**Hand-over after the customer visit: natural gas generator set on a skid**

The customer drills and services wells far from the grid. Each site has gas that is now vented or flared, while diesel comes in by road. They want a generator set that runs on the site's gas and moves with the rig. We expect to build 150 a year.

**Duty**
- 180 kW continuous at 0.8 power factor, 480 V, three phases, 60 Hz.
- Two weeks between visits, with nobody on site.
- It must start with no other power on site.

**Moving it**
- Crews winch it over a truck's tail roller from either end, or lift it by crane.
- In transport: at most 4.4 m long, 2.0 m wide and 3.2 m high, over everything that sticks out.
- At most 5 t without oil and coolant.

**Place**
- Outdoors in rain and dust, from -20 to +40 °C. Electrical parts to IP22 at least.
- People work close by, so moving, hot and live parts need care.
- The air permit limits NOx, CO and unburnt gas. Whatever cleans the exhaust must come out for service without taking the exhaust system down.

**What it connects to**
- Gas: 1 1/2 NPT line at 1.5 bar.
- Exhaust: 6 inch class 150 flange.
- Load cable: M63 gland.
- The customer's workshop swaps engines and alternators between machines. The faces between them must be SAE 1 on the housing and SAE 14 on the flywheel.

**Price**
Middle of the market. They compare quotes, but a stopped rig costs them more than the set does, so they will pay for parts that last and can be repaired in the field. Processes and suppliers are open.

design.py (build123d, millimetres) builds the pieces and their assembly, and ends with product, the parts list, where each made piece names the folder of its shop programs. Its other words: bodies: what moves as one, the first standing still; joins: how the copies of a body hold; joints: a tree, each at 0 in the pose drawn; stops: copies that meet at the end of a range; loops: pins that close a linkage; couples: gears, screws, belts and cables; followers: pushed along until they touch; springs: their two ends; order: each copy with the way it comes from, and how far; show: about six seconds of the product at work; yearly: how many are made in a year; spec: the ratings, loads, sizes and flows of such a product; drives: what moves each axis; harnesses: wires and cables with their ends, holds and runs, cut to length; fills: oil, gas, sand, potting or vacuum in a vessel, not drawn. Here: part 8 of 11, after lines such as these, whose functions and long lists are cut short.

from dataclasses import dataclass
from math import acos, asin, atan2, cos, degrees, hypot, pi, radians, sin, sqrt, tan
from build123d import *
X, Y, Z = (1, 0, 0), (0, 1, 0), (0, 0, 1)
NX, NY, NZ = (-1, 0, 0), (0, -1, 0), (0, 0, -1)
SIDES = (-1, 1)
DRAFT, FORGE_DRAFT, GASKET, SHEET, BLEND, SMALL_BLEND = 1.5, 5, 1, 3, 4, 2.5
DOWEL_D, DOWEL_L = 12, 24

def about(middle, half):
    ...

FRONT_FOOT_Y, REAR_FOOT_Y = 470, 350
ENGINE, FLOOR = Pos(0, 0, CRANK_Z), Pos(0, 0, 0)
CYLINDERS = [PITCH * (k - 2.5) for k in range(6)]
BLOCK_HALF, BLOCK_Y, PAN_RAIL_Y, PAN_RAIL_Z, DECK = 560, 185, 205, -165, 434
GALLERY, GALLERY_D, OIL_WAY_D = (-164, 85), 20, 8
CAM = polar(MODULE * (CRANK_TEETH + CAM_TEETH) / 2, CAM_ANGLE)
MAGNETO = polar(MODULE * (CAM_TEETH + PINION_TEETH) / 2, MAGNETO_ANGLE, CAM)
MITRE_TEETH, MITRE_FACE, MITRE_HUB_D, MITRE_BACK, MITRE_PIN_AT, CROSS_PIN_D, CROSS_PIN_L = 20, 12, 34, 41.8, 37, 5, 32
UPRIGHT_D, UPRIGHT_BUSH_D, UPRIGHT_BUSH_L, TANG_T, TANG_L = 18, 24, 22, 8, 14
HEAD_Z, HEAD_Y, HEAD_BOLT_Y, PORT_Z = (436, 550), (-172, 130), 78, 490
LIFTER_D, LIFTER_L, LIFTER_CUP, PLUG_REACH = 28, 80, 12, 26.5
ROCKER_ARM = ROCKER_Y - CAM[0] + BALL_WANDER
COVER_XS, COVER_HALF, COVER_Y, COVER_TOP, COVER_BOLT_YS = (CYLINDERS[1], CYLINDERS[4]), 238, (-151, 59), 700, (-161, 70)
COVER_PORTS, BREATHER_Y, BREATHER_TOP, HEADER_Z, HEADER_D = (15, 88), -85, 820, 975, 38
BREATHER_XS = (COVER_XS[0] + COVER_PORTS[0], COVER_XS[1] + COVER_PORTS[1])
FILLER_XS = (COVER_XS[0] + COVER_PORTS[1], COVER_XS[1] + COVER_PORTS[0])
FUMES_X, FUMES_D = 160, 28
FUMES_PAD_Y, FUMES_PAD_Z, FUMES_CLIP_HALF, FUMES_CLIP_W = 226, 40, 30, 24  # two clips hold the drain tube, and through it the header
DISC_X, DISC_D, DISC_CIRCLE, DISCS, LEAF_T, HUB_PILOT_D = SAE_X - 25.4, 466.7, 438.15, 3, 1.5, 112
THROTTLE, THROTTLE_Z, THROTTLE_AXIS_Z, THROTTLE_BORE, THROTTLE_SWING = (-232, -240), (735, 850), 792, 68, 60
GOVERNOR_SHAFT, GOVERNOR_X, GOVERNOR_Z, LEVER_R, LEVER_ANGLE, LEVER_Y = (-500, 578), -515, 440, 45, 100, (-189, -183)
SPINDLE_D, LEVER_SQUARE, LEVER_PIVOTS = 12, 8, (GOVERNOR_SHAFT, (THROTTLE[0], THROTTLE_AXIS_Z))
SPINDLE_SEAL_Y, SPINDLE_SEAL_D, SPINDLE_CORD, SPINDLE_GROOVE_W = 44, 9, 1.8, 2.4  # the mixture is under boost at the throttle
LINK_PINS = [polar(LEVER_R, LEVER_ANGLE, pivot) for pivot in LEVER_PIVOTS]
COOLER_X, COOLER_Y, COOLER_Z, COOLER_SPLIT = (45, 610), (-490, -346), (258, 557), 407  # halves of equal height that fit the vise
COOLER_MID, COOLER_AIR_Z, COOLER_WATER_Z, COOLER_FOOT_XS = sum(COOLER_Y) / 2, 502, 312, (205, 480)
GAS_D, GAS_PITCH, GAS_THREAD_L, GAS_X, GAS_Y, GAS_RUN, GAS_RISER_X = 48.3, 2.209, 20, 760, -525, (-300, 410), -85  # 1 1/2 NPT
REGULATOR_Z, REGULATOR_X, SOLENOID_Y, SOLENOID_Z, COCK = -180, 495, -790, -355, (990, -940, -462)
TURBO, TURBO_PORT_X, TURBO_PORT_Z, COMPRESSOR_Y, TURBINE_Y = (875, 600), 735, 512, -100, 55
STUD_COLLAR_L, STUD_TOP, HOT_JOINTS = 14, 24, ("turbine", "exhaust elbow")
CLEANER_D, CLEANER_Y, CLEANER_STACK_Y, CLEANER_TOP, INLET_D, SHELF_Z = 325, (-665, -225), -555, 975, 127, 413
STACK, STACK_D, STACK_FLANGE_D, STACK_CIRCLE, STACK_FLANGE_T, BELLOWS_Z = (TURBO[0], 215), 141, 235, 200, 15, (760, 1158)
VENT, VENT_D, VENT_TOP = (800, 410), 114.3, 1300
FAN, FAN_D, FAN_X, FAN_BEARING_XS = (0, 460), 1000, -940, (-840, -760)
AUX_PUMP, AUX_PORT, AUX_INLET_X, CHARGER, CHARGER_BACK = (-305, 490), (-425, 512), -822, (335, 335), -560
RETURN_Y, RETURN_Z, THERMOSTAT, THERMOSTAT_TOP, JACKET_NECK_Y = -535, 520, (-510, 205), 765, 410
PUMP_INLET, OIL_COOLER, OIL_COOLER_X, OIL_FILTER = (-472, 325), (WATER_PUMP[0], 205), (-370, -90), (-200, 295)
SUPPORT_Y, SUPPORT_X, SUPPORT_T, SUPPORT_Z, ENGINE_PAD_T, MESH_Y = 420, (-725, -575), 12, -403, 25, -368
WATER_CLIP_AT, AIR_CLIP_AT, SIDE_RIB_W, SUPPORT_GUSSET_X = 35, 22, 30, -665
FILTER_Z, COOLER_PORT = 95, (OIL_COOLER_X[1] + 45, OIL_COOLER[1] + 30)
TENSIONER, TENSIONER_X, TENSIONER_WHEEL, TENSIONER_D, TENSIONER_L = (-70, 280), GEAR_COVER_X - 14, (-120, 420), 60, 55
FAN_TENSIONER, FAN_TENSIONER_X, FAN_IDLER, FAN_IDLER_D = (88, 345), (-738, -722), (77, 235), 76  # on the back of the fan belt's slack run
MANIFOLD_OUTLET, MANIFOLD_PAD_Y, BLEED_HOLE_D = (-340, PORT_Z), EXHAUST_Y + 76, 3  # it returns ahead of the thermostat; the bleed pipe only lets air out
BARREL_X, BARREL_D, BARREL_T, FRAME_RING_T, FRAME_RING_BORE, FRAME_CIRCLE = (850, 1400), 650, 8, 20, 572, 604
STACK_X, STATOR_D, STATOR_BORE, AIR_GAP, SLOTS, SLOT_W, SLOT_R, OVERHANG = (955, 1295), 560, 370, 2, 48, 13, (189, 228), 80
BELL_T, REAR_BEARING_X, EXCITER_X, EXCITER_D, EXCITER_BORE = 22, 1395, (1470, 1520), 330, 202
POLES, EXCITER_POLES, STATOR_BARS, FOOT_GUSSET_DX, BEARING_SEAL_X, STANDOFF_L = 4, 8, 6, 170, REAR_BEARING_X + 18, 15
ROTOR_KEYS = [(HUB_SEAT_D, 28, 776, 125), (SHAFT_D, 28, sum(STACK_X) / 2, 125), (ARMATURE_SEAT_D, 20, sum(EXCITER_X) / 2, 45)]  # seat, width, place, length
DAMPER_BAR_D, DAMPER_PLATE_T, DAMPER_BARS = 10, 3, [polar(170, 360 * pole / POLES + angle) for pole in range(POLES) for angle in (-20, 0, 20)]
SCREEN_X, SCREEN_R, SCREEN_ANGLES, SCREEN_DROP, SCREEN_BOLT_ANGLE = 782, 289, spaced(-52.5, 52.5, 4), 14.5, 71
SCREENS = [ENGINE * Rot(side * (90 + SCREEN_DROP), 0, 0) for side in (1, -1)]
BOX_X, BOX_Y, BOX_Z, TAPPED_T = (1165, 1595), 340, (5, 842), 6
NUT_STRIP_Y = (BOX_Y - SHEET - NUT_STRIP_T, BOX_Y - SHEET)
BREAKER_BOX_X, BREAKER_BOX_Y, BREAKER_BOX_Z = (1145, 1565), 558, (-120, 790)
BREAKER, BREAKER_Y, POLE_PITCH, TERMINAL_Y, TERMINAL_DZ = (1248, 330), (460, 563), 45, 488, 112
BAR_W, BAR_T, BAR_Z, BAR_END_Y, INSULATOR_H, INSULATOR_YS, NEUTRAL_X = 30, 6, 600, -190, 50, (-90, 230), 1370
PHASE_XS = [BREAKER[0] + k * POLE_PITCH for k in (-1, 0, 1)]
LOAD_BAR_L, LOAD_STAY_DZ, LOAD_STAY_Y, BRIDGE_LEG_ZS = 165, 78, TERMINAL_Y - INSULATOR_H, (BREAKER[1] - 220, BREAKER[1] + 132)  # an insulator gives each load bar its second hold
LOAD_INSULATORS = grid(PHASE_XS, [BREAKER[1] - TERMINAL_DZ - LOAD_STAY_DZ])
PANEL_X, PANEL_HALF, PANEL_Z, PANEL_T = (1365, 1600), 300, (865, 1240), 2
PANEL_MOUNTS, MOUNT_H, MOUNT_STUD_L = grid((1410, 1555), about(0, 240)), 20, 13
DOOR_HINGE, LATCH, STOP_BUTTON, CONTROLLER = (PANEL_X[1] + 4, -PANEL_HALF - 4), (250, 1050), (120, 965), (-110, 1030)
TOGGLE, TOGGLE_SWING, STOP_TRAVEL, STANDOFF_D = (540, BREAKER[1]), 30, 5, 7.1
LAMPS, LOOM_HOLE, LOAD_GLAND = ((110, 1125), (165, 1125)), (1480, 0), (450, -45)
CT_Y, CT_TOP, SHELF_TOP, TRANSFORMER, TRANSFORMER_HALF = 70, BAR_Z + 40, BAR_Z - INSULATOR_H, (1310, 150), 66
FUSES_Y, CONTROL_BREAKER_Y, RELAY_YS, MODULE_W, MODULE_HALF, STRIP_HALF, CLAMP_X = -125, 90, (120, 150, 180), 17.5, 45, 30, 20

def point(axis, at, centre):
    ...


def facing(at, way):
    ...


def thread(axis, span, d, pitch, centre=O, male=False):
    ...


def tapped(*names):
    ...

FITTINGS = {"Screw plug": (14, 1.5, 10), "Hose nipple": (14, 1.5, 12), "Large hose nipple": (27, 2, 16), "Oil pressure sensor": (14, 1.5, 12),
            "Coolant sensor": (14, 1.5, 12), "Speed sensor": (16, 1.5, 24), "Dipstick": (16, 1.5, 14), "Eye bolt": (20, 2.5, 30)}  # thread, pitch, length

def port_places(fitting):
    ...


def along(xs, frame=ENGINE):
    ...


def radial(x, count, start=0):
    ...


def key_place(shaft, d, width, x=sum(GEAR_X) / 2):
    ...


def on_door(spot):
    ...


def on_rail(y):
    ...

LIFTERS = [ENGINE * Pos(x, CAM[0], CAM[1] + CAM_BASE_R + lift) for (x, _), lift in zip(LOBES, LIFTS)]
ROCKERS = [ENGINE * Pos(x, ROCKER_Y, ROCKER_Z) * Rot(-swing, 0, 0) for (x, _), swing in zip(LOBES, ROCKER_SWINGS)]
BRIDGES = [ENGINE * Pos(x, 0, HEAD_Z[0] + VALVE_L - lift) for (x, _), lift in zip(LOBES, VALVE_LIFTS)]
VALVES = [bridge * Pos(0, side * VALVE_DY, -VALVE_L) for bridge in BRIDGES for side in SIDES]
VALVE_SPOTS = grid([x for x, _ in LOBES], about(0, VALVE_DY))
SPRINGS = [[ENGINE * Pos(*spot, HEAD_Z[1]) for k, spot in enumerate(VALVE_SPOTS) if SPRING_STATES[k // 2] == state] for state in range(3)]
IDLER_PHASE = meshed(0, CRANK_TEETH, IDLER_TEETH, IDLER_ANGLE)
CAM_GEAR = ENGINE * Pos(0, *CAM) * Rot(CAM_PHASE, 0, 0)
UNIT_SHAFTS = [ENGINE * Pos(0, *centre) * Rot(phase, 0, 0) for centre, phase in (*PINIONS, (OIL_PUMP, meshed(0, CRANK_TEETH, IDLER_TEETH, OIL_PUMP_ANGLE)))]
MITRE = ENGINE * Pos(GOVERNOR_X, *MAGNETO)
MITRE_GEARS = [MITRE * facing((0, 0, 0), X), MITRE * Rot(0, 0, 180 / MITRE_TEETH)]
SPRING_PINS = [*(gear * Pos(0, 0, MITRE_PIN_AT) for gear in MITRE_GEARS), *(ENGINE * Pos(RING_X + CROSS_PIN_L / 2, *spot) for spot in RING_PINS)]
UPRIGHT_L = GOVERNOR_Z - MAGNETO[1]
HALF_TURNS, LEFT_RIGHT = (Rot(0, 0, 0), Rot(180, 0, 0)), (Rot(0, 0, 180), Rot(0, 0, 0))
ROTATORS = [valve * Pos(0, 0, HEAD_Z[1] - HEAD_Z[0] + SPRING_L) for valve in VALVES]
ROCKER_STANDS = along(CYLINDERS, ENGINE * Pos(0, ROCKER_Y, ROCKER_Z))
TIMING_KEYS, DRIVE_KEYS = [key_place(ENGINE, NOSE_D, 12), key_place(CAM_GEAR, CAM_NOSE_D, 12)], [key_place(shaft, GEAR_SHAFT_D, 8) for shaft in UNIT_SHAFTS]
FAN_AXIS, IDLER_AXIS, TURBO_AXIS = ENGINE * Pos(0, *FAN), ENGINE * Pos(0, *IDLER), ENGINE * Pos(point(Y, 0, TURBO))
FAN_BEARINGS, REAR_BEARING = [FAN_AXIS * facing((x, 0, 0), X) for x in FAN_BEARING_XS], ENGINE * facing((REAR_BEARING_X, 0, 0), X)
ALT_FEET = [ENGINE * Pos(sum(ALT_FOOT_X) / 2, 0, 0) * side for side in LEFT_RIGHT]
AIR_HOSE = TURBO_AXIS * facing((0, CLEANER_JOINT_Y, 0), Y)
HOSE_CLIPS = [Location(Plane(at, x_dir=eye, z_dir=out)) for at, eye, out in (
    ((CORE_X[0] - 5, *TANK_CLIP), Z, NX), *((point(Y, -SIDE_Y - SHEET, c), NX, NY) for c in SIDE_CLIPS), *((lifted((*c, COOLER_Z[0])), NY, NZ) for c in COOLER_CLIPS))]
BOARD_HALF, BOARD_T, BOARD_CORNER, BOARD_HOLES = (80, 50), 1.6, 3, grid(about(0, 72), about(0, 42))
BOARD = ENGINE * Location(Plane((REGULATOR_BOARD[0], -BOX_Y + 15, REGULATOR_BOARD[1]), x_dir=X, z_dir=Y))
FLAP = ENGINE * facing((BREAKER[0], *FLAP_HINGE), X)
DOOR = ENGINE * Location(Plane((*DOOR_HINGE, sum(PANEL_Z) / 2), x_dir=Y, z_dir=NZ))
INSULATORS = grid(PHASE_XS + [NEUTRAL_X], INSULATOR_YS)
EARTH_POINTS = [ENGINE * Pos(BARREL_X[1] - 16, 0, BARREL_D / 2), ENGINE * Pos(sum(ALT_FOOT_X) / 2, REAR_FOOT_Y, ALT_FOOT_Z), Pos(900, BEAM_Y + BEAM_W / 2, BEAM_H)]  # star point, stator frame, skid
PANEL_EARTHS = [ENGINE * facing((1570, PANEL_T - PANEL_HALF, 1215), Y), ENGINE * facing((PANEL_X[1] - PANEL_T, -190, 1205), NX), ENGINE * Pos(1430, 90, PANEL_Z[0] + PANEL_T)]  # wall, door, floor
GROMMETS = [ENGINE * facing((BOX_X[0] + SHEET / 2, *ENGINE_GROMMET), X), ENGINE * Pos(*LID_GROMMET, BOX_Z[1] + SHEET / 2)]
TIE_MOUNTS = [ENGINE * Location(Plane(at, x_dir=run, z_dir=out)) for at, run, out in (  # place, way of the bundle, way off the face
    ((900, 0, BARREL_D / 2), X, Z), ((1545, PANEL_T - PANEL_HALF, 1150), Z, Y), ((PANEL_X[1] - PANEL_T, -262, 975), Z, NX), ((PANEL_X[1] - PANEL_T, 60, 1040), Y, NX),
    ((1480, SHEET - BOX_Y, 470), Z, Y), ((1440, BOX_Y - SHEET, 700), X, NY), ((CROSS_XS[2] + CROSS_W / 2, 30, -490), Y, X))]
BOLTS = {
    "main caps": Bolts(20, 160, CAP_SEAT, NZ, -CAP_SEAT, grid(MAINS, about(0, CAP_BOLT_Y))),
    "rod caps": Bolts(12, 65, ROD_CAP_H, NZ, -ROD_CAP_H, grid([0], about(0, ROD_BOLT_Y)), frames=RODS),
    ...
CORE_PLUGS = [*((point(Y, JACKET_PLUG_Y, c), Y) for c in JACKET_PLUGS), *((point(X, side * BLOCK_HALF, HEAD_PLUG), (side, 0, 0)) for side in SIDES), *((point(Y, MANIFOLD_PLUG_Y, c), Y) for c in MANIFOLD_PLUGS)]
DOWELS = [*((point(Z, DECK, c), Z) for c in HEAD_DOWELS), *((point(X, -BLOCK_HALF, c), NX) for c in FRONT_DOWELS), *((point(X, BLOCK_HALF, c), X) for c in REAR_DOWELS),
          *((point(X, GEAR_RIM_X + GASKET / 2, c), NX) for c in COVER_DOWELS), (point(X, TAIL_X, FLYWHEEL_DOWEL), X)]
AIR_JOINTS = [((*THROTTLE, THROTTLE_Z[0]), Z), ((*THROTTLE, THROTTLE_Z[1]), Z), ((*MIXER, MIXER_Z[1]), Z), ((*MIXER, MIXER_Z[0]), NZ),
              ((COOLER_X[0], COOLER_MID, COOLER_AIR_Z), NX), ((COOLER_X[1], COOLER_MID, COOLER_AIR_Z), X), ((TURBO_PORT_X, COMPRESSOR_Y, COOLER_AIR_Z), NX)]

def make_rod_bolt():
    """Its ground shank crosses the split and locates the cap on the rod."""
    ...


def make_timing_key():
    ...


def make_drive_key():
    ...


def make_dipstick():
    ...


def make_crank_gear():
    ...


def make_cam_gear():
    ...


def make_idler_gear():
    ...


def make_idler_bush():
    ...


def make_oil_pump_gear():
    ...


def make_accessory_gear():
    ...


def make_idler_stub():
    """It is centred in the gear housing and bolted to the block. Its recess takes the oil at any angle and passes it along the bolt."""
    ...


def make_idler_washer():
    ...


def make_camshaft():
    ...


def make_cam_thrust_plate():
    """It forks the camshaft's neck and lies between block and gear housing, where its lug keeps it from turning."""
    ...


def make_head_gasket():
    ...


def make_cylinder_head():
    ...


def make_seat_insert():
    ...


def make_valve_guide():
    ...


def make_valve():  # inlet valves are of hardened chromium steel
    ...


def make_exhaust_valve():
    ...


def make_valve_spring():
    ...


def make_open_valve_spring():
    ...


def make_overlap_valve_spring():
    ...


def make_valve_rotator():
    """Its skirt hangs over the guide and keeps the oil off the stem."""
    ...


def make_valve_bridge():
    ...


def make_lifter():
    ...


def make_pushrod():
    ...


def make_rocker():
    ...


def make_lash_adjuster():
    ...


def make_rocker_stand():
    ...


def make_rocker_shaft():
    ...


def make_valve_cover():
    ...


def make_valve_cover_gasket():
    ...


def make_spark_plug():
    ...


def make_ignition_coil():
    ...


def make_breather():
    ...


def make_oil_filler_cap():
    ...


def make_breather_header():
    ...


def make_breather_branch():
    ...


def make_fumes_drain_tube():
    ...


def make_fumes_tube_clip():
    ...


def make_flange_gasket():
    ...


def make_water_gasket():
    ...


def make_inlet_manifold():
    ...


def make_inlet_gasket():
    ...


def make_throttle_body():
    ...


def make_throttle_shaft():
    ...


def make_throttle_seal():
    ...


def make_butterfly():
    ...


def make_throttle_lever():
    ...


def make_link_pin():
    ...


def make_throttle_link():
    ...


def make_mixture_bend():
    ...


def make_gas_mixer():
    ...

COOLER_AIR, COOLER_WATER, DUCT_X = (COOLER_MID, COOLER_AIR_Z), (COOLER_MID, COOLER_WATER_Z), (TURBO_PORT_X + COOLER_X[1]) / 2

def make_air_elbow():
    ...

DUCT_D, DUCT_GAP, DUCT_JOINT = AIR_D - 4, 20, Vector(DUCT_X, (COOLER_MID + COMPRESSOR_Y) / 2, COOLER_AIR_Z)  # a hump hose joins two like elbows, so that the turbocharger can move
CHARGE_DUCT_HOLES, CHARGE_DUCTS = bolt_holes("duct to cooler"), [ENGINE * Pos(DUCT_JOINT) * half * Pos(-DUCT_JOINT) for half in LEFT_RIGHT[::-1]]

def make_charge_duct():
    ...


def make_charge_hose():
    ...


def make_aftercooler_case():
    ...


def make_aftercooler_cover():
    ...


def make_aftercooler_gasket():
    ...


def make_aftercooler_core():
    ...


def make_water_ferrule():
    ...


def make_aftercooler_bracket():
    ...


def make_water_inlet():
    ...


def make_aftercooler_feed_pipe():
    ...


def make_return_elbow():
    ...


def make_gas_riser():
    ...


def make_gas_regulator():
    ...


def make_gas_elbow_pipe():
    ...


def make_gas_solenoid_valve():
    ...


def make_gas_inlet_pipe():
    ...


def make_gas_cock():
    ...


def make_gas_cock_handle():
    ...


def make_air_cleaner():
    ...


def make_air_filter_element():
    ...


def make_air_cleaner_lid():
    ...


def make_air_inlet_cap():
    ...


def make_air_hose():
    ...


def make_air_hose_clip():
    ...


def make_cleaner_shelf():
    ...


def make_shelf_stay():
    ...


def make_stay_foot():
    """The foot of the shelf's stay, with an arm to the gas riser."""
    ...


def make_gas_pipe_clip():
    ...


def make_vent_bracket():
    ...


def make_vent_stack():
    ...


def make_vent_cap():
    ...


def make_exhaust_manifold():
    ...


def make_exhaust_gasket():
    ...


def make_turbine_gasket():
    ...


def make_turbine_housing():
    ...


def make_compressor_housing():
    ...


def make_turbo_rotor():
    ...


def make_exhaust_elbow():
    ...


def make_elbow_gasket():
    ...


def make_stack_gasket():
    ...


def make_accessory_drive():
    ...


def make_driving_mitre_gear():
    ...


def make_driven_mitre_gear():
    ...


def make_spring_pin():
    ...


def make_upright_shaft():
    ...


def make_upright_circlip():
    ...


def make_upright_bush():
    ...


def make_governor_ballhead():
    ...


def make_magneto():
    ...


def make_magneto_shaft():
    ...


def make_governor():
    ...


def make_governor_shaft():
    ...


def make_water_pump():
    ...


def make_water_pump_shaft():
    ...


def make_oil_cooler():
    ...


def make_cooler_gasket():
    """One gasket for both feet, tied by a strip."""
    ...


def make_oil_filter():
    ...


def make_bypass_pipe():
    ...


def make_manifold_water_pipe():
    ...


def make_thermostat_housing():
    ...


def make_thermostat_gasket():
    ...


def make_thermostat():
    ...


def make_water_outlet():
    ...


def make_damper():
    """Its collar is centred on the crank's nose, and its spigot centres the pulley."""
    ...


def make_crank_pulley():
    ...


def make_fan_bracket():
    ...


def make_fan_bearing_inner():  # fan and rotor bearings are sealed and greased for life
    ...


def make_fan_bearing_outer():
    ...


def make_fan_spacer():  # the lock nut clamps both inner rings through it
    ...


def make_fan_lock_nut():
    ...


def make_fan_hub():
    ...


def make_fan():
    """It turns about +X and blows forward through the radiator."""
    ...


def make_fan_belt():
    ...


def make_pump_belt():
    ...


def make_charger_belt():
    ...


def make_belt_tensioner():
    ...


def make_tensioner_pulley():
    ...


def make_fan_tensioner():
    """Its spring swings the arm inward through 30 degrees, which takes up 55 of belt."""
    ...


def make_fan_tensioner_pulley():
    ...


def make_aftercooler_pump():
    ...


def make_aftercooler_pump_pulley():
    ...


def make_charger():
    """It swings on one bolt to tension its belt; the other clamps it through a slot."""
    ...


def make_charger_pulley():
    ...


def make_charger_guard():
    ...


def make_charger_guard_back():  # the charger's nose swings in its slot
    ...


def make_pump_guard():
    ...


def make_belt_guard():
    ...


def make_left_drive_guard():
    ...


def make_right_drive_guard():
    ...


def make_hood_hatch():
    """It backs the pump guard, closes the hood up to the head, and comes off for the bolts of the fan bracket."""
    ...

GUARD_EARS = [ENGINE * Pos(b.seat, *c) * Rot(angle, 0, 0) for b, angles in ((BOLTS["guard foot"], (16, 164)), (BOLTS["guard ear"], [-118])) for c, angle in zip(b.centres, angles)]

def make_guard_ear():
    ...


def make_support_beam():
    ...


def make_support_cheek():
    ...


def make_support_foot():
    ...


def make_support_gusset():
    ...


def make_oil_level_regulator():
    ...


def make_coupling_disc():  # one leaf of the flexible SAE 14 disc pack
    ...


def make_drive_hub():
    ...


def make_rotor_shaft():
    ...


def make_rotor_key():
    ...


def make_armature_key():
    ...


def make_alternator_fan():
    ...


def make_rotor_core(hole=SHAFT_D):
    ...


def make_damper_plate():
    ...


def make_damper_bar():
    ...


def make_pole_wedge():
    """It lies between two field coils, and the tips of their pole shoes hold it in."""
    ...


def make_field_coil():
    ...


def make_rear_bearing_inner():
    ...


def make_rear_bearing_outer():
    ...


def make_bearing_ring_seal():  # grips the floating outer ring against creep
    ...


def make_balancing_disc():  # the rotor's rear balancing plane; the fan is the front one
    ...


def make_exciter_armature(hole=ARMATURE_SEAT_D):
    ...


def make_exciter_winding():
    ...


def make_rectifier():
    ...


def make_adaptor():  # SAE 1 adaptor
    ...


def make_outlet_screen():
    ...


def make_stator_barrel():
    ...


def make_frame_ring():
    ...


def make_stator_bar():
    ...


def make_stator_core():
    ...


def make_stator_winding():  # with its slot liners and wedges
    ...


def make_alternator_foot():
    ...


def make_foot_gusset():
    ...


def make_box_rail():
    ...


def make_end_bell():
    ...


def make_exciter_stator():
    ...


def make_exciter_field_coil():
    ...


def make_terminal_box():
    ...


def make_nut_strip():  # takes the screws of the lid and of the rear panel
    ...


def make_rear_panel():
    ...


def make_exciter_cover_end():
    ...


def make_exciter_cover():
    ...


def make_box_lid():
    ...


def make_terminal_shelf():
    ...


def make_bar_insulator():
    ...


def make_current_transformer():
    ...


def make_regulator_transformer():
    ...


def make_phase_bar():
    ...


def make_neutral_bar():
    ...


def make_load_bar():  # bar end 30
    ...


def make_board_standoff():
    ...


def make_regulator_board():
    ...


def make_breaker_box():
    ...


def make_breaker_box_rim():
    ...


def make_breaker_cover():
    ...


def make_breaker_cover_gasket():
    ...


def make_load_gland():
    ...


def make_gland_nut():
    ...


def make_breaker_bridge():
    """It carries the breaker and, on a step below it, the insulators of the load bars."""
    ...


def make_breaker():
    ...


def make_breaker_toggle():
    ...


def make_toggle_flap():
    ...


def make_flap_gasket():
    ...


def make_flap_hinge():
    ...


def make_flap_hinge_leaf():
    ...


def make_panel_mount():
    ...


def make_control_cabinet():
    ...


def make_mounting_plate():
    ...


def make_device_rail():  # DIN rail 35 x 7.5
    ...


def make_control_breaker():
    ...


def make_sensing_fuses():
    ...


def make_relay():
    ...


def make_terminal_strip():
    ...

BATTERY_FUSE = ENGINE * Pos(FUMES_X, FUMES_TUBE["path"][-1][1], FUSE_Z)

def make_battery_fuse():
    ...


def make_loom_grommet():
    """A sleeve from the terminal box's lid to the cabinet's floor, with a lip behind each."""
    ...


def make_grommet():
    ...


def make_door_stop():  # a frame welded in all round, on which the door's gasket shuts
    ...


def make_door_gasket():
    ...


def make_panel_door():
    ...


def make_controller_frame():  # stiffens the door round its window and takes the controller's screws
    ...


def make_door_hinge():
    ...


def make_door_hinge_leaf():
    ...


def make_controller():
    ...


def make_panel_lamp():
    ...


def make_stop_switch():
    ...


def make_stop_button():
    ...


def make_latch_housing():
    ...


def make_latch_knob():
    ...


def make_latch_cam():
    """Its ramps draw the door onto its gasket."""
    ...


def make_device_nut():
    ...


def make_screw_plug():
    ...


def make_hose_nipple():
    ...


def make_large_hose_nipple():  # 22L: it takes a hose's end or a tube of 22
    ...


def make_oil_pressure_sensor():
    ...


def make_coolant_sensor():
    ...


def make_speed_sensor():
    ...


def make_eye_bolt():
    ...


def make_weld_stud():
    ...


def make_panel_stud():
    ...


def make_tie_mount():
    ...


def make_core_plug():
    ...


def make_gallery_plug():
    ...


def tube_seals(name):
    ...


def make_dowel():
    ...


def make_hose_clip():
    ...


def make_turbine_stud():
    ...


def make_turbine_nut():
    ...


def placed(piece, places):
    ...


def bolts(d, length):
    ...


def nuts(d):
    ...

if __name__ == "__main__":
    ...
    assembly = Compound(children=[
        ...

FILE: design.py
        *placed(make_timing_key(), TIMING_KEYS),  # Timing key
        *placed(make_drive_key(), DRIVE_KEYS),  # Drive key
        ENGINE * make_crank_gear(),  # Crank gear-1
        CAM_GEAR * make_cam_gear(),  # Cam gear-1
        IDLER_AXIS * Rot(IDLER_PHASE, 0, 0) * make_idler_gear(),  # Idler gear-1
        IDLER_AXIS * make_idler_bush(),  # Idler bush-1
        UNIT_SHAFTS[2] * make_oil_pump_gear(),  # Oil pump gear-1
        *placed(make_accessory_gear(), UNIT_SHAFTS[:2]),  # Accessory gear
        IDLER_AXIS * make_idler_stub(),  # Idler stub-1
        IDLER_AXIS * make_idler_washer(),  # Idler washer-1
        ENGINE * Pos(0, *CAM) * make_camshaft(),  # Camshaft-1
        ENGINE * make_cam_thrust_plate(),  # Cam thrust plate-1
        ENGINE * make_head_gasket(),  # Head gasket-1
        ENGINE * make_cylinder_head(),  # Cylinder head-1
        *placed(make_valve_guide(), [ENGINE * Pos(*spot, HEAD_Z[1]) for spot in VALVE_SPOTS]),  # Valve guide
        *placed(make_seat_insert(), [ENGINE * Pos(*spot, HEAD_Z[0]) for spot in VALVE_SPOTS]),  # Seat insert
        *placed(make_valve(), [valve for k, valve in enumerate(VALVES) if k % 4 < 2]),  # Valve
        *placed(make_exhaust_valve(), [valve for k, valve in enumerate(VALVES) if k % 4 >= 2]),  # Exhaust valve
        *placed(make_valve_spring(), SPRINGS[0]),  # Valve spring
        *placed(make_overlap_valve_spring(), SPRINGS[1]),  # Overlap valve spring
        *placed(make_open_valve_spring(), SPRINGS[2]),  # Open valve spring
        *placed(make_valve_rotator(), ROTATORS),  # Valve rotator
        *placed(make_valve_bridge(), BRIDGES),  # Valve bridge
        *placed(make_lifter(), LIFTERS),  # Lifter
        *placed(make_pushrod(), [lifter * Pos(0, 0, LIFTER_L - LIFTER_CUP) for lifter in LIFTERS]),  # Pushrod

        *placed(make_rocker(), ROCKERS),  # Rocker
        *placed(make_lash_adjuster(), [rocker * Pos(0, -ROCKER_ARM, 0) for rocker in ROCKERS]),  # Lash adjuster
        *placed(make_rocker_stand(), ROCKER_STANDS),  # Rocker stand
        *placed(make_rocker_shaft(), ROCKER_STANDS),  # Rocker shaft
        *placed(make_valve_cover(), along(COVER_XS)),  # Valve cover
        *placed(make_valve_cover_gasket(), along(COVER_XS)),  # Valve cover gasket
        *placed(make_spark_plug(), along(CYLINDERS, ENGINE * Pos(0, 0, HEAD_Z[0] + PLUG_REACH))),  # Spark plug
        *placed(make_ignition_coil(), along(CYLINDERS, ENGINE * Pos(0, 0, COVER_TOP))),  # Ignition coil
        *placed(make_breather(), along(BREATHER_XS, ENGINE * Pos(0, BREATHER_Y, COVER_TOP))),  # Breather
        *placed(make_oil_filler_cap(), along(FILLER_XS, ENGINE * Pos(0, BREATHER_Y, COVER_TOP))),  # Oil filler cap
        ENGINE * Pos(0, BREATHER_Y, 0) * make_breather_header(),  # Breather header-1
        ENGINE * Pos(BREATHER_XS[0], BREATHER_Y, 0) * make_breather_branch(),  # Breather branch-1
        ENGINE * Pos(FUMES_X, 0, 0) * make_fumes_drain_tube(),  # Fumes drain tube-1
        *placed(make_fumes_tube_clip(), [ENGINE * Pos(FUMES_X, *spot) for spot in ((MANIFOLD_PAD_Y, PORT_Z), (FUMES_PAD_Y, FUMES_PAD_Z))]),  # Fumes tube clip
        BATTERY_FUSE * make_battery_fuse(),  # Battery fuse-1
        ENGINE * make_inlet_manifold(),  # Inlet manifold-1
        ENGINE * make_inlet_gasket(),  # Inlet gasket-1
        *placed(make_flange_gasket(), [ENGINE * facing(*joint) for joint in (*AIR_JOINTS, ((*THERMOSTAT, HEAD_Z[1]), Z))]),  # Flange gasket
        ENGINE * make_throttle_body(),  # Throttle body-1
        ENGINE * Pos(*THROTTLE, THROTTLE_AXIS_Z) * make_throttle_shaft(),  # Throttle shaft-1
        ENGINE * facing((THROTTLE[0], THROTTLE[1] + SPINDLE_SEAL_Y, THROTTLE_AXIS_Z), Y) * make_throttle_seal(),  # Throttle seal-1
        ENGINE * Pos(*THROTTLE, THROTTLE_AXIS_Z) * make_butterfly(),  # Butterfly-1
        *placed(make_throttle_lever(), [ENGINE * Pos(point(Y, 0, pivot)) * Rot(0, -LEVER_ANGLE, 0) for pivot in LEVER_PIVOTS]),  # Throttle lever
        *placed(make_link_pin(), [ENGINE * Pos(point(Y, LEVER_Y[1], pin)) for pin in LINK_PINS]),  # Link pin
        ENGINE * make_throttle_link(),  # Throttle link-1
        ENGINE * make_mixture_bend(),  # Mixture bend-1
        ENGINE * make_gas_mixer(),  # Gas mixer-1
        ENGINE * make_air_elbow(),  # Air elbow-1
        *placed(make_charge_duct(), CHARGE_DUCTS),  # Charge duct
        ENGINE * facing(DUCT_JOINT, NY) * make_charge_hose(),  # Charge hose-1
        ENGINE * make_aftercooler_case(),  # Aftercooler case-1
        ENGINE * make_aftercooler_cover(),  # Aftercooler cover-1
        ENGINE * make_aftercooler_core(),  # Aftercooler core-1
        ENGINE * make_aftercooler_gasket(),  # Aftercooler gasket-1
        *placed(make_water_ferrule(), [ENGINE * facing((x, *COOLER_WATER), way) for x, way in zip(COOLER_X, (NX, X))]),  # Water ferrule
        *placed(make_water_gasket(), along((COOLER_X[0] - GASKET, COOLER_X[1]))),  # Water gasket
        *placed(make_aftercooler_bracket(), along(COOLER_FOOT_XS)),  # Aftercooler bracket
        ENGINE * make_water_inlet(),  # Water inlet-1
        ENGINE * make_aftercooler_feed_pipe(),  # Aftercooler feed pipe-1
        ENGINE * make_return_elbow(),  # Return elbow-1
        ENGINE * make_gas_riser(),  # Gas riser-1
        ENGINE * make_gas_regulator(),  # Gas regulator-1
        ENGINE * make_gas_elbow_pipe(),  # Gas elbow pipe-1
        ENGINE * Pos(GAS_X, SOLENOID_Y, SOLENOID_Z) * make_gas_solenoid_valve(),  # Gas solenoid valve-1
        ENGINE * make_gas_inlet_pipe(),  # Gas inlet pipe-1
        ENGINE * Pos(COCK) * make_gas_cock(),  # Gas cock-1
        ENGINE * Pos(COCK) * make_gas_cock_handle(),  # Gas cock handle-1
        ENGINE * make_air_cleaner(),  # Air cleaner-1
        TURBO_AXIS * make_air_filter_element(),  # Air filter element-1
        ENGINE * make_air_cleaner_lid(),  # Air cleaner lid-1
        ENGINE * Pos(TURBO[0], CLEANER_STACK_Y, CLEANER_TOP) * make_air_inlet_cap(),  # Air inlet cap-1
        AIR_HOSE * make_air_hose(),  # Air hose-1
        *placed(make_air_hose_clip(), [AIR_HOSE * Pos(0, 0, z) for z in about(0, AIR_CLIP_AT)]),  # Air hose clip
        ENGINE * make_cleaner_shelf(),  # Cleaner shelf-1
        ENGINE * make_shelf_stay(),  # Shelf stay-1
        ENGINE * make_stay_foot(),  # Stay foot-1
        ENGINE * make_gas_pipe_clip(),  # Gas pipe clip-1
        ENGINE * make_vent_bracket(),  # Vent bracket-1
        ENGINE * Pos(*VENT, 0) * make_vent_stack(),  # Vent stack-1
        ENGINE * Pos(*VENT, VENT_TOP) * make_vent_cap(),  # Vent cap-1
        ENGINE * make_exhaust_manifold(),  # Exhaust manifold-1
        ENGINE * make_turbine_housing(),  # Turbine housing-1
        ENGINE * make_compressor_housing(),  # Compressor housing-1
        TURBO_AXIS * make_turbo_rotor(),  # Turbo rotor-1
        ENGINE * make_exhaust_elbow(),  # Exhaust elbow-1
        ENGINE * make_exhaust_gasket(),  # Exhaust gasket-1
        ENGINE * make_turbine_gasket(),  # Turbine gasket-1
        ENGINE * make_elbow_gasket(),  # Elbow gasket-1
        *placed(make_stack_gasket(), [ENGINE * Pos(0, 0, z - GASKET) for z in BELLOWS_Z]),  # Stack gasket
        ENGINE * make_accessory_drive(),  # Accessory drive-1
        MITRE_GEARS[0] * make_driving_mitre_gear(),  # Driving mitre gear-1
        MITRE_GEARS[1] * make_driven_mitre_gear(),  # Driven mitre gear-1
        *placed(make_spring_pin(), SPRING_PINS),  # Spring pin
        MITRE_GEARS[1] * make_upright_shaft(),  # Upright shaft-1
        MITRE_GEARS[1] * make_upright_circlip(),  # Upright circlip-1
        *placed(make_upright_bush(), [MITRE * Pos(0, 0, z) for z in (round(MITRE_BACK), UPRIGHT_L - UPRIGHT_BUSH_L)]),  # Upright bush
        MITRE_GEARS[1] * make_governor_ballhead(),  # Governor ballhead-1
        ENGINE * make_magneto(),  # Magneto-1
        ENGINE * Pos(0, *MAGNETO) * make_magneto_shaft(),  # Magneto shaft-1
        ENGINE * make_governor(),  # Governor-1
        ENGINE * Pos(point(Y, 0, GOVERNOR_SHAFT)) * make_governor_shaft(),  # Governor shaft-1
        ENGINE * make_water_pump(),  # Water pump-1
        UNIT_SHAFTS[1] * make_water_pump_shaft(),  # Water pump shaft-1
        ENGINE * make_oil_cooler(),  # Oil cooler-1
        ENGINE * make_cooler_gasket(),  # Cooler gasket-1
        ENGINE * Pos(*OIL_FILTER, FILTER_Z) * make_oil_filter(),  # Oil filter-1
        ENGINE * make_bypass_pipe(),  # Bypass pipe-1
        ENGINE * make_manifold_water_pipe(),  # Manifold water pipe-1
        ENGINE * make_thermostat_housing(),  # Thermostat housing-1
        ENGINE * Pos(*THERMOSTAT, HEAD_Z[1]) * make_thermostat(),  # Thermostat-1
        ENGINE * make_water_outlet(),  # Water outlet-1
        ENGINE * make_thermostat_gasket(),  # Thermostat gasket-1
        ENGINE * make_damper(),  # Damper-1
        ENGINE * make_crank_pulley(),  # Crank pulley-1
        ENGINE * make_fan_bracket(),  # Fan bracket-1
        *placed(make_fan_bearing_inner(), FAN_BEARINGS),  # Fan bearing inner
        *placed(make_fan_bearing_outer(), FAN_BEARINGS),  # Fan bearing outer
        FAN_AXIS * make_fan_spacer(),  # Fan spacer-1
        FAN_AXIS * Pos(FAN_BEARING_XS[0], 0, 0) * make_fan_lock_nut(),  # Fan lock nut-1
        ENGINE * make_fan_hub(),  # Fan hub-1
        FAN_AXIS * Pos(FAN_X, 0, 0) * make_fan(),  # Fan-1
        ENGINE * make_fan_belt(),  # Fan belt-1
        ENGINE * make_pump_belt(),  # Pump belt-1
        ENGINE * make_belt_tensioner(),  # Belt tensioner-1
        ENGINE * make_fan_tensioner(),  # Fan tensioner-1
        ENGINE * Pos(0, *FAN_IDLER) * make_fan_tensioner_pulley(),  # Fan tensioner pulley-1
        ENGINE * Pos(0, *TENSIONER_WHEEL) * make_tensioner_pulley(),  # Tensioner pulley-1
        ENGINE * make_charger_belt(),  # Charger belt-1
        ENGINE * make_aftercooler_pump(),  # Aftercooler pump-1
        ENGINE * Pos(0, *AUX_PUMP) * make_aftercooler_pump_pulley(),  # Aftercooler pump pulley-1
        ENGINE * make_charger(),  # Charger-1
        ENGINE * Pos(0, *CHARGER) * make_charger_pulley(),  # Charger pulley-1
        ENGINE * make_charger_guard(),  # Charger guard-1
        ENGINE * make_charger_guard_back(),  # Charger guard back-1
        ENGINE * make_pump_guard(),  # Pump guard-1
        ENGINE * make_hood_hatch(),  # Hood hatch-1
        ENGINE * make_belt_guard(),  # Belt guard-1
        ENGINE * make_left_drive_guard(),  # Left drive guard-1
        ENGINE * make_right_drive_guard(),  # Right drive guard-1
        *placed(make_guard_ear(), GUARD_EARS),  # Guard ear
        ENGINE * make_support_beam(),  # Support beam-1
        *placed(make_support_cheek(), [ENGINE * Pos(0, y, 0) for y in about(0, SUPPORT_Y - SUPPORT_T / 2)]),  # Support cheek
        *placed(make_support_foot(), [ENGINE * Pos(0, y, SUPPORT_Z) for y in about(0, FRONT_FOOT_Y)]),  # Support foot
        *placed(make_support_gusset(), [ENGINE * Pos(SUPPORT_GUSSET_X, 0, SUPPORT_Z) * side * Pos(0, SUPPORT_Y, 0) for side in LEFT_RIGHT]),  # Support gusset
        ENGINE * make_oil_level_regulator(),  # Oil level regulator-1
        *placed(make_coupling_disc(), along([k * LEAF_T for k in range(DISCS)])),  # Coupling disc
        ENGINE * make_drive_hub(),  # Drive hub-1
        ENGINE * make_rotor_shaft(),  # Rotor shaft-1
        ENGINE * make_alternator_fan(),  # Alternator fan-1
        ENGINE * make_rotor_core(),  # Rotor core-1
        ENGINE * make_balancing_disc(),  # Balancing disc-1
        *placed(make_rotor_key(), [key_place(ENGINE, *key[:3]) for key in ROTOR_KEYS[:2]]),  # Rotor key
        key_place(ENGINE, *ROTOR_KEYS[2][:3]) * make_armature_key(),  # Armature key-1
        *placed(make_damper_plate(), along((STACK_X[0] - DAMPER_PLATE_T, STACK_X[1]))),  # Damper plate
        *placed(make_damper_bar(), [ENGINE * Pos(0, *bar) for bar in DAMPER_BARS]),  # Damper bar
        *placed(make_pole_wedge(), radial(sum(STACK_X) / 2, POLES)),  # Pole wedge
        *placed(make_field_coil(), radial(sum(STACK_X) / 2, POLES)),  # Field coil
        REAR_BEARING * make_rear_bearing_inner(),  # Rear bearing inner-1
        REAR_BEARING * make_rear_bearing_outer(),  # Rear bearing outer-1
        ENGINE * Pos(BEARING_SEAL_X, 0, 0) * make_bearing_ring_seal(),  # Bearing ring seal-1
        ENGINE * make_exciter_armature(),  # Exciter armature-1
        ENGINE * make_exciter_winding(),  # Exciter winding-1
        ENGINE * make_rectifier(),  # Rectifier-1
        ENGINE * make_adaptor(),  # Adaptor-1
        *placed(make_outlet_screen(), [screen * Pos(SCREEN_X, 0, 0) for screen in SCREENS]),  # Outlet screen
        ENGINE * make_stator_barrel(),  # Stator barrel-1
        *placed(make_frame_ring(), along((BARREL_X[0], BARREL_X[1] - FRAME_RING_T))),  # Frame ring
        *placed(make_stator_bar(), radial(0, STATOR_BARS)),  # Stator bar
        ENGINE * make_stator_core(),  # Stator core-1
        ENGINE * make_stator_winding(),  # Stator winding-1
        *placed(make_alternator_foot(), ALT_FEET),  # Alternator foot
        *placed(make_foot_gusset(), [foot * Pos(x, 0, 0) for foot in ALT_FEET for x in about(0, FOOT_GUSSET_DX)]),  # Foot gusset
        *placed(make_box_rail(), [ENGINE * Pos(0, y, 0) for y in about(0, (BARREL_D / 2 + BOX_Y - SHEET) / 2)]),  # Box rail
        ENGINE * make_end_bell(),  # End bell-1
        ENGINE * make_exciter_stator(),  # Exciter stator-1
        *placed(make_exciter_field_coil(), radial(sum(EXCITER_X) / 2, EXCITER_POLES)),  # Exciter field coil
        ENGINE * make_terminal_box(),  # Terminal box-1
        *placed(make_nut_strip(), [ENGINE * Pos(0, y, 0) for y in (-sum(NUT_STRIP_Y), 0)]),  # Nut strip
        ENGINE * make_rear_panel(),  # Rear panel-1
        ENGINE * make_exciter_cover(),  # Exciter cover-1
        ENGINE * make_exciter_cover_end(),  # Exciter cover end-1
        ENGINE * make_box_lid(),  # Box lid-1
        ENGINE * make_terminal_shelf(),  # Terminal shelf-1
        *placed(make_bar_insulator(), [ENGINE * Pos(x, y, SHELF_TOP) for x, y in INSULATORS] + [ENGINE * facing(point(Y, LOAD_STAY_Y, c), Y) for c in LOAD_INSULATORS]),  # Bar insulator
        *placed(make_phase_bar(), along(PHASE_XS)),  # Phase bar
        ENGINE * Pos(NEUTRAL_X, 0, 0) * make_neutral_bar(),  # Neutral bar-1
        *placed(make_load_bar(), along(PHASE_XS, ENGINE * Pos(0, TERMINAL_Y, BREAKER[1] - TERMINAL_DZ))),  # Load bar
        *placed(make_board_standoff(), [BOARD * Pos(u, v, -STANDOFF_L) for u, v in BOARD_HOLES]),  # Board standoff
        BOARD * make_regulator_board(),  # Regulator board-1
        ENGINE * make_breaker_box(),  # Breaker box-1
        ENGINE * make_breaker_box_rim(),  # Breaker box rim-1
        ENGINE * make_breaker_cover(),  # Breaker cover-1
        ENGINE * Pos(BREAKER_BOX_X[1], *LOAD_GLAND) * make_load_gland(),  # Load gland-1
        ENGINE * Pos(BREAKER_BOX_X[1] - SHEET, *LOAD_GLAND) * make_gland_nut(),  # Gland nut-1
        ENGINE * make_breaker_bridge(),  # Breaker bridge-1
        ENGINE * make_breaker(),  # Breaker-1
        ENGINE * Pos(BREAKER[0], *TOGGLE) * Rot(-TOGGLE_SWING / 2, 0, 0) * make_breaker_toggle(),  # Breaker toggle-1
        ENGINE * make_toggle_flap(),  # Toggle flap-1
        FLAP * make_flap_hinge(),  # Flap hinge-1
        FLAP * make_flap_hinge_leaf(),  # Flap hinge leaf-1
        *placed(make_panel_mount(), [ENGINE * Pos(x, y, BOX_Z[1] + SHEET) for x, y in PANEL_MOUNTS]),  # Panel mount
        ENGINE * make_control_cabinet(),  # Control cabinet-1
        ENGINE * make_door_stop(),  # Door stop-1
        ENGINE * make_door_gasket(),  # Door gasket-1
        ENGINE * make_breaker_cover_gasket(),  # Breaker cover gasket-1
        ENGINE * make_flap_gasket(),  # Flap gasket-1
        ENGINE * make_panel_door(),  # Panel door-1
        ENGINE * make_controller_frame(),  # Controller frame-1
        DOOR * make_door_hinge(),  # Door hinge-1
        DOOR * make_door_hinge_leaf(),  # Door hinge leaf-1
        ENGINE * make_controller(),  # Controller-1
        *placed(make_panel_lamp(), [on_door(spot) for spot in LAMPS]),  # Panel lamp
        on_door(STOP_BUTTON) * make_stop_switch(),  # Stop switch-1
        on_door(STOP_BUTTON) * make_stop_button(),  # Stop button-1
        on_door(LATCH) * make_latch_housing(),  # Latch housing-1
        on_door(LATCH) * make_latch_knob(),  # Latch knob-1
        on_door(LATCH) * make_latch_cam(),  # Latch cam-1
        *placed(make_device_nut(), [on_door(spot) * Pos(-PANEL_T, 0, 0) for spot in (*LAMPS, STOP_BUTTON, LATCH)]),  # Device nut
        ENGINE * make_current_transformer(),  # Current transformer-1
        ENGINE * make_regulator_transformer(),  # Regulator transformer-1
        ENGINE * make_mounting_plate(),  # Mounting plate-1
        on_rail(0) * make_device_rail(),  # Device rail-1
        on_rail(FUSES_Y) * make_sensing_fuses(),  # Sensing fuses-1
        on_rail(0) * make_terminal_strip(),  # Terminal strip-1
        on_rail(CONTROL_BREAKER_Y) * make_control_breaker(),  # Control breaker-1
        *placed(make_relay(), map(on_rail, RELAY_YS)),  # Relay
        ENGINE * make_loom_grommet(),  # Loom grommet-1
        *placed(make_grommet(), GROMMETS),  # Grommet
        *placed(make_weld_stud(), EARTH_POINTS),  # Weld stud
        *placed(make_panel_stud(), PANEL_EARTHS),  # Panel stud
        *placed(make_tie_mount(), TIE_MOUNTS),  # Tie mount
        *placed(make_hose_clip(), HOSE_CLIPS),  # Hose clip
        *placed(make_screw_plug(), port_places("Screw plug")),  # Screw plug
        *placed(make_hose_nipple(), port_places("Hose nipple")),  # Hose nipple
        *placed(make_large_hose_nipple(), port_places("Large hose nipple")),  # Large hose nipple
        *placed(make_oil_pressure_sensor(), port_places("Oil pressure sensor")),  # Oil pressure sensor
        *placed(make_coolant_sensor(), port_places("Coolant sensor")),  # Coolant sensor
        *placed(make_speed_sensor(), port_places("Speed sensor")),  # Speed sensor
        *placed(make_dipstick(), port_places("Dipstick")),  # Dipstick
        *placed(make_eye_bolt(), port_places("Eye bolt")),  # Eye bolt
        *placed(make_core_plug(), [ENGINE * facing(*plug) for plug in CORE_PLUGS]),  # Core plug
        *placed(make_gallery_plug(), [ENGINE * facing((side * BLOCK_HALF, *GALLERY), (side, 0, 0)) for side in SIDES]),  # Gallery plug
        *tube_seals("Bleed seal"),  # Bleed seal
        *tube_seals("Feed seal"),  # Feed seal
        *tube_seals("Breather seal"),  # Breather seal
        *placed(make_dowel(), [ENGINE * facing(*dowel) * Pos(0, 0, -DOWEL_L / 2) for dowel in DOWELS]),  # Dowel
        *bolts(5, 8),  # Bolt M5x8
        *bolts(6, 16),  # Bolt M6x16
        *bolts(8, 12),  # Bolt M8x12
        *bolts(8, 20),  # Bolt M8x20
        *bolts(8, 25),  # Bolt M8x25
        *bolts(8, 60),  # Bolt M8x60
        *bolts(10, 20),  # Bolt M10x20
        *bolts(10, 30),  # Bolt M10x30
        *bolts(10, 40),  # Bolt M10x40
        *bolts(10, 140),  # Bolt M10x140
        *bolts(12, 25),  # Bolt M12x25
        *bolts(12, 40),  # Bolt M12x40
        *placed(make_rod_bolt(), BOLTS["rod caps"].places()),  # Bolt M12x65
        *bolts(12, 90),  # Bolt M12x90
        *bolts(16, 35),  # Bolt M16x35
        *bolts(16, 55),  # Bolt M16x55
        *bolts(16, 70),  # Bolt M16x70
        *bolts(20, 160),  # Bolt M20x160
        *nuts(6),  # Nut M6
        *nuts(8),  # Nut M8
        *nuts(10),  # Nut M10
        *nuts(12),  # Nut M12
        *nuts(16),  # Nut M16
        *placed(make_turbine_stud(), [place for name in HOT_JOINTS for place in BOLTS[name].places()]),  # Turbine stud
        *placed(make_turbine_nut(), [place for name in HOT_JOINTS for place in BOLTS[name].places()]),  # Turbine nut
    ])

STEEL, C45, ALLOY, CASE_STEEL, CORE_STEEL = "mild steel S235", "steel C45", "alloy steel 42CrMo4", "case-hardening steel 16MnCr5", "electrical steel M400-50A"
IRON, DUCTILE, ALUMINIUM, WINDING = "cast iron", "ductile iron", "aluminium A356", "copper winding"
YELLOW, BLACK, SLATE, GREY, LIGHT_GREY, OXIDE = "#e2ab4e paint", "#1b2029 paint", "#28323e paint", "#72727a paint", "#b8bfc0 paint", "#6e4036 paint"
DEVICE_THREAD = [thread(X, (0, -14), 22, 1.5, male=True)]
JOINTING, STAINLESS = "aramid paper", "stainless steel 304"  # aramid fibre jointing


def pipe_thread(axis, end, inward, centre):
    return thread(axis, (end, end + GAS_THREAD_L * inward), GAS_D, GAS_PITCH, centre, male=True)

def made(folder, material, finish, threads=()):
    return {"folder": folder, "material": material, "finish": finish, **({"threads": threads} if threads else {})}


def bought(name, grams, finish, threads=(), **more):
    return {"bought": name, "grams": grams, "finish": finish, **({"threads": threads} if threads else {}), **more}


def screwed(fitting, name, grams, finish="zinc steel"):
    d, pitch, length = FITTINGS[fitting]
    return {fitting: bought(name, grams, finish, [thread(Z, (0, -length), d, pitch, male=True)])}


PIECES = {
    "Skid beam": made("skid_beam", STEEL, BLACK),
    "Skid shoe": made("skid_shoe", STEEL, BLACK),
    "Drag pipe": made("drag_pipe", STEEL, BLACK),
    "Drag cap": made("drag_cap", STEEL, BLACK),
    "Cross member": made("cross_member", STEEL, BLACK),
    "Skid stringer": made("skid_stringer", STEEL, BLACK),
    "Bed rail": made("bed_rail", STEEL, BLACK),
    "Bed pad": made("bed_pad", STEEL, BLACK),
    "Engine pad": made("engine_pad", STEEL, BLACK),
    "Radiator post": made("radiator_post", STEEL, BLACK),
    "Radiator seat": made("radiator_seat", STEEL, BLACK),
    "Brace lug": made("brace_lug", STEEL, BLACK),
    "Battery tray": made("battery_tray", STEEL, BLACK),
    "Battery": bought("starter battery 12 V 100 Ah 353 x 175 x 190", 24000, "black plastic"),
    "Plus clamp": bought("battery post clamp + with stud M8", 110, "brass", material="brass CW617N"),
    "Minus clamp": bought("battery post clamp - with stud M8", 110, "brass", material="brass CW617N"),
    "Battery strap": made("battery_strap", STEEL, BLACK),
    "Earth stud": bought("double-ended earth stud M12 with collar and nut", 75, "zinc steel", [thread(Z, (0, -12), 12, 1.75, male=True)]),
    "Stand post": made("stand_post", STEEL, BLACK),
    "Stand rail": made("stand_rail", STEEL, BLACK),
    "Tank saddle": made("tank_saddle", STEEL, BLACK),
    "Oil tank shell": made("oil_tank_shell", STEEL, BLACK),
    "Oil tank end": made("oil_tank_end", STEEL, BLACK),
    "Tank socket": bought("weld-in socket 3/4 NPT with vented plug", 220, BLACK, material=STEEL),
    "Tank outlet": bought("weld-in socket 3/4 NPT with hose tail 8", 230, BLACK, material=STEEL),
    "Hoop foot": made("hoop_foot", STEEL, BLACK),
    "Box post": made("box_post", STEEL, BLACK),
    "Post sleeve": made("post_sleeve", STEEL, BLACK),
    "Hoop bar": made("hoop_bar", STEEL, BLACK),
    "Back plate": made("back_plate", STEEL, BLACK),
    "Canopy": made("canopy", STEEL, BLACK),
    "Roof rail": made("roof_rail", STEEL, BLACK),
    "Roof tie": made("roof_tie", STEEL, BLACK),
    "Cradle bar": made("cradle_bar", STEEL, BLACK),
    "Cradle arm": made("cradle_arm", STEEL, BLACK),
    "Rail sleeve": made("rail_sleeve", STEEL, BLACK),
    "Arm sleeve": made("arm_sleeve", STEEL, BLACK),
    "Lifting eye": made("lifting_eye", STEEL, BLACK),
    "Pipe strap": made("pipe_strap", STEEL, BLACK),
    "Left radiator brace": made("left_radiator_brace", STEEL, BLACK),
    "Right radiator brace": made("right_radiator_brace", STEEL, BLACK),
    "Ratio control box": bought("air-fuel ratio controller 24 V 20 W in steel case", 9000, LIGHT_GREY, tapped("ratio box")),
    "Junction box": bought("junction box 160 x 150 x 110 with terminals", 1800, LIGHT_GREY, tapped("junction box")),
    "Muffler shell": made("muffler_shell", STEEL, GREY),  # all paint on the exhaust is silicone paint for 650 C
    "Muffler socket": bought("saddle-cut probe socket M18 x 1.5 with plug", 110, "dark grey paint", material=STEEL),
    "Muffler rear head": made("muffler_rear_head", STEEL, GREY),
    "Muffler front head": made("muffler_front_head", STEEL, GREY),
    "Muffler baffle": made("muffler_baffle", STEEL, GREY),
    "Baffle tube": made("baffle_tube", STEEL, GREY),
    "Catalyst ring": made("catalyst_ring", STEEL, GREY),
    "Catalyst": bought("three-way catalyst element 496 x 92 with ceramic-fibre mat and face ropes", 16000, "stainless steel"),
    "Catalyst band": made("catalyst_band", STEEL, GREY),
    "Catalyst cover": made("catalyst_cover", STEEL, GREY),
    "Hatch gasket": bought("self-adhesive silica fibre felt gasket 850 x 280 x 2, 1000 C", 120, "light grey felt", material="silica fibre felt"),
    "Band latch": bought("weld-on draw latch M10", 600, "dark grey paint", material=STEEL),
    "Band lug": made("band_lug", STEEL, "dark grey paint"),
    "Muffler outlet": made("muffler_outlet", STEEL, GREY),
    "Outlet flange": made("outlet_flange", STEEL, GREY),
    "Muffler eye": made("muffler_eye", STEEL, BLACK),
    "Exhaust riser": made("exhaust_riser", STEEL, "#6b5a58 paint"),
    "Probe boss": made("probe_boss", STEEL, "#6b5a58 paint"),
    "Oxygen probe": bought("heated oxygen probe M18 x 1.5, 12 V 10 W", 120, "stainless steel", [thread(Z, (0, -11), 18, 1.5, male=True)]),
    "Thermocouple": bought("type K exhaust thermocouple M18 x 1.5", 90, "stainless steel", [thread(Z, (0, -11), 18, 1.5, male=True)]),
    "Riser flange": made("riser_flange", STEEL, GREY),
    "Muffler saddle": made("muffler_saddle", STEEL, BLACK),
    "Saddle foot": made("saddle_foot", STEEL, BLACK),
    "Exhaust bellows": bought("exhaust bellows 5 inch x 398, flanged, stainless", 9500, "#85858a paint"),
    "Radiator core": bought("bolt-on radiator core 1300 x 1070 x 125, two circuits, copper and brass", 135000, BLACK),
    "Header gasket": made("header_gasket", "rubber EPDM", "black rubber"),
    "Hose barb": bought("steel hose barb 6 with plain shank 8", 6, "steel", material=STEEL),
    "Top tank": made("top_tank", IRON, BLACK),
    "Bottom tank": made("bottom_tank", IRON, BLACK),
    "Drain cock": bought("drain cock 1/2 NPT", 250, "zinc steel", [thread(Y, (0, 9), 21.3, 1.814, male=True)]),
    "Radiator cap": bought("radiator pressure cap 50 kPa, M42 x 2", 180, "zinc steel", [thread(Z, (0, -7), 42, 2, male=True)]),
    "Radiator side": made("radiator_side", STEEL, BLACK),
    "Side rib": made("side_rib", STEEL, BLACK),
    "Fan shroud": made("fan_shroud", STEEL, SLATE),
    "Fan ring": made("fan_ring", STEEL, BLACK),
    "Brace ear": made("brace_ear", STEEL, BLACK),
    "Fan guard": bought("wire fan guard half 1060", 6800, BLACK),
    "Aftercooler return pipe": made("aftercooler_return_pipe", STEEL, BLACK),
    "Jacket outlet pipe": made("jacket_outlet_pipe", STEEL, BLACK),
    "Aftercooler suction pipe": made("aftercooler_suction_pipe", STEEL, BLACK),
    "Jacket suction pipe": made("jacket_suction_pipe", STEEL, BLACK),
    "Bleed pipe": made("bleed_pipe", STEEL, YELLOW),
    "Water hose": bought("coolant hose 60 x 110", 140, "black rubber", material="rubber EPDM"),
    "Water hose clip": bought("worm-drive hose clip 60-80", 30, "stainless steel"),
    "Cylinder block": made("cylinder_block", IRON, YELLOW),
    "Cylinder liner": made("cylinder_liner", IRON, "cast iron"),
    "Liner seal": bought("O-ring 148 x 4", 11, "black rubber", material="rubber FKM"),
    "Piston jet": bought("piston cooling jet with check valve, M10 x 1", 45, "steel", [thread(Z, (0, 11), 10, 1, male=True)]),
    "Thrust washer": bought("thrust half washer 127 x 150 x 3.9", 80, "bronze"),
    "Main shell": bought("plain bearing half shell 120 x 125 x 32", 125, "bronze"),
    "Main cap": made("main_cap", DUCTILE, "cast iron"),
    "Crankshaft": made("crankshaft", ALLOY, "steel"),
    "Connecting rod": made("connecting_rod", ALLOY, "steel"),
    "Rod cap": made("rod_cap", ALLOY, "steel"),
    "Rod shell": bought("plain bearing half shell 90 x 95 x 51", 150, "bronze"),
    "Small end bush": bought("wrapped bronze bush 55 x 60 x 46", 180, "bronze"),
    "Piston": made("piston", ALUMINIUM, "aluminium"),
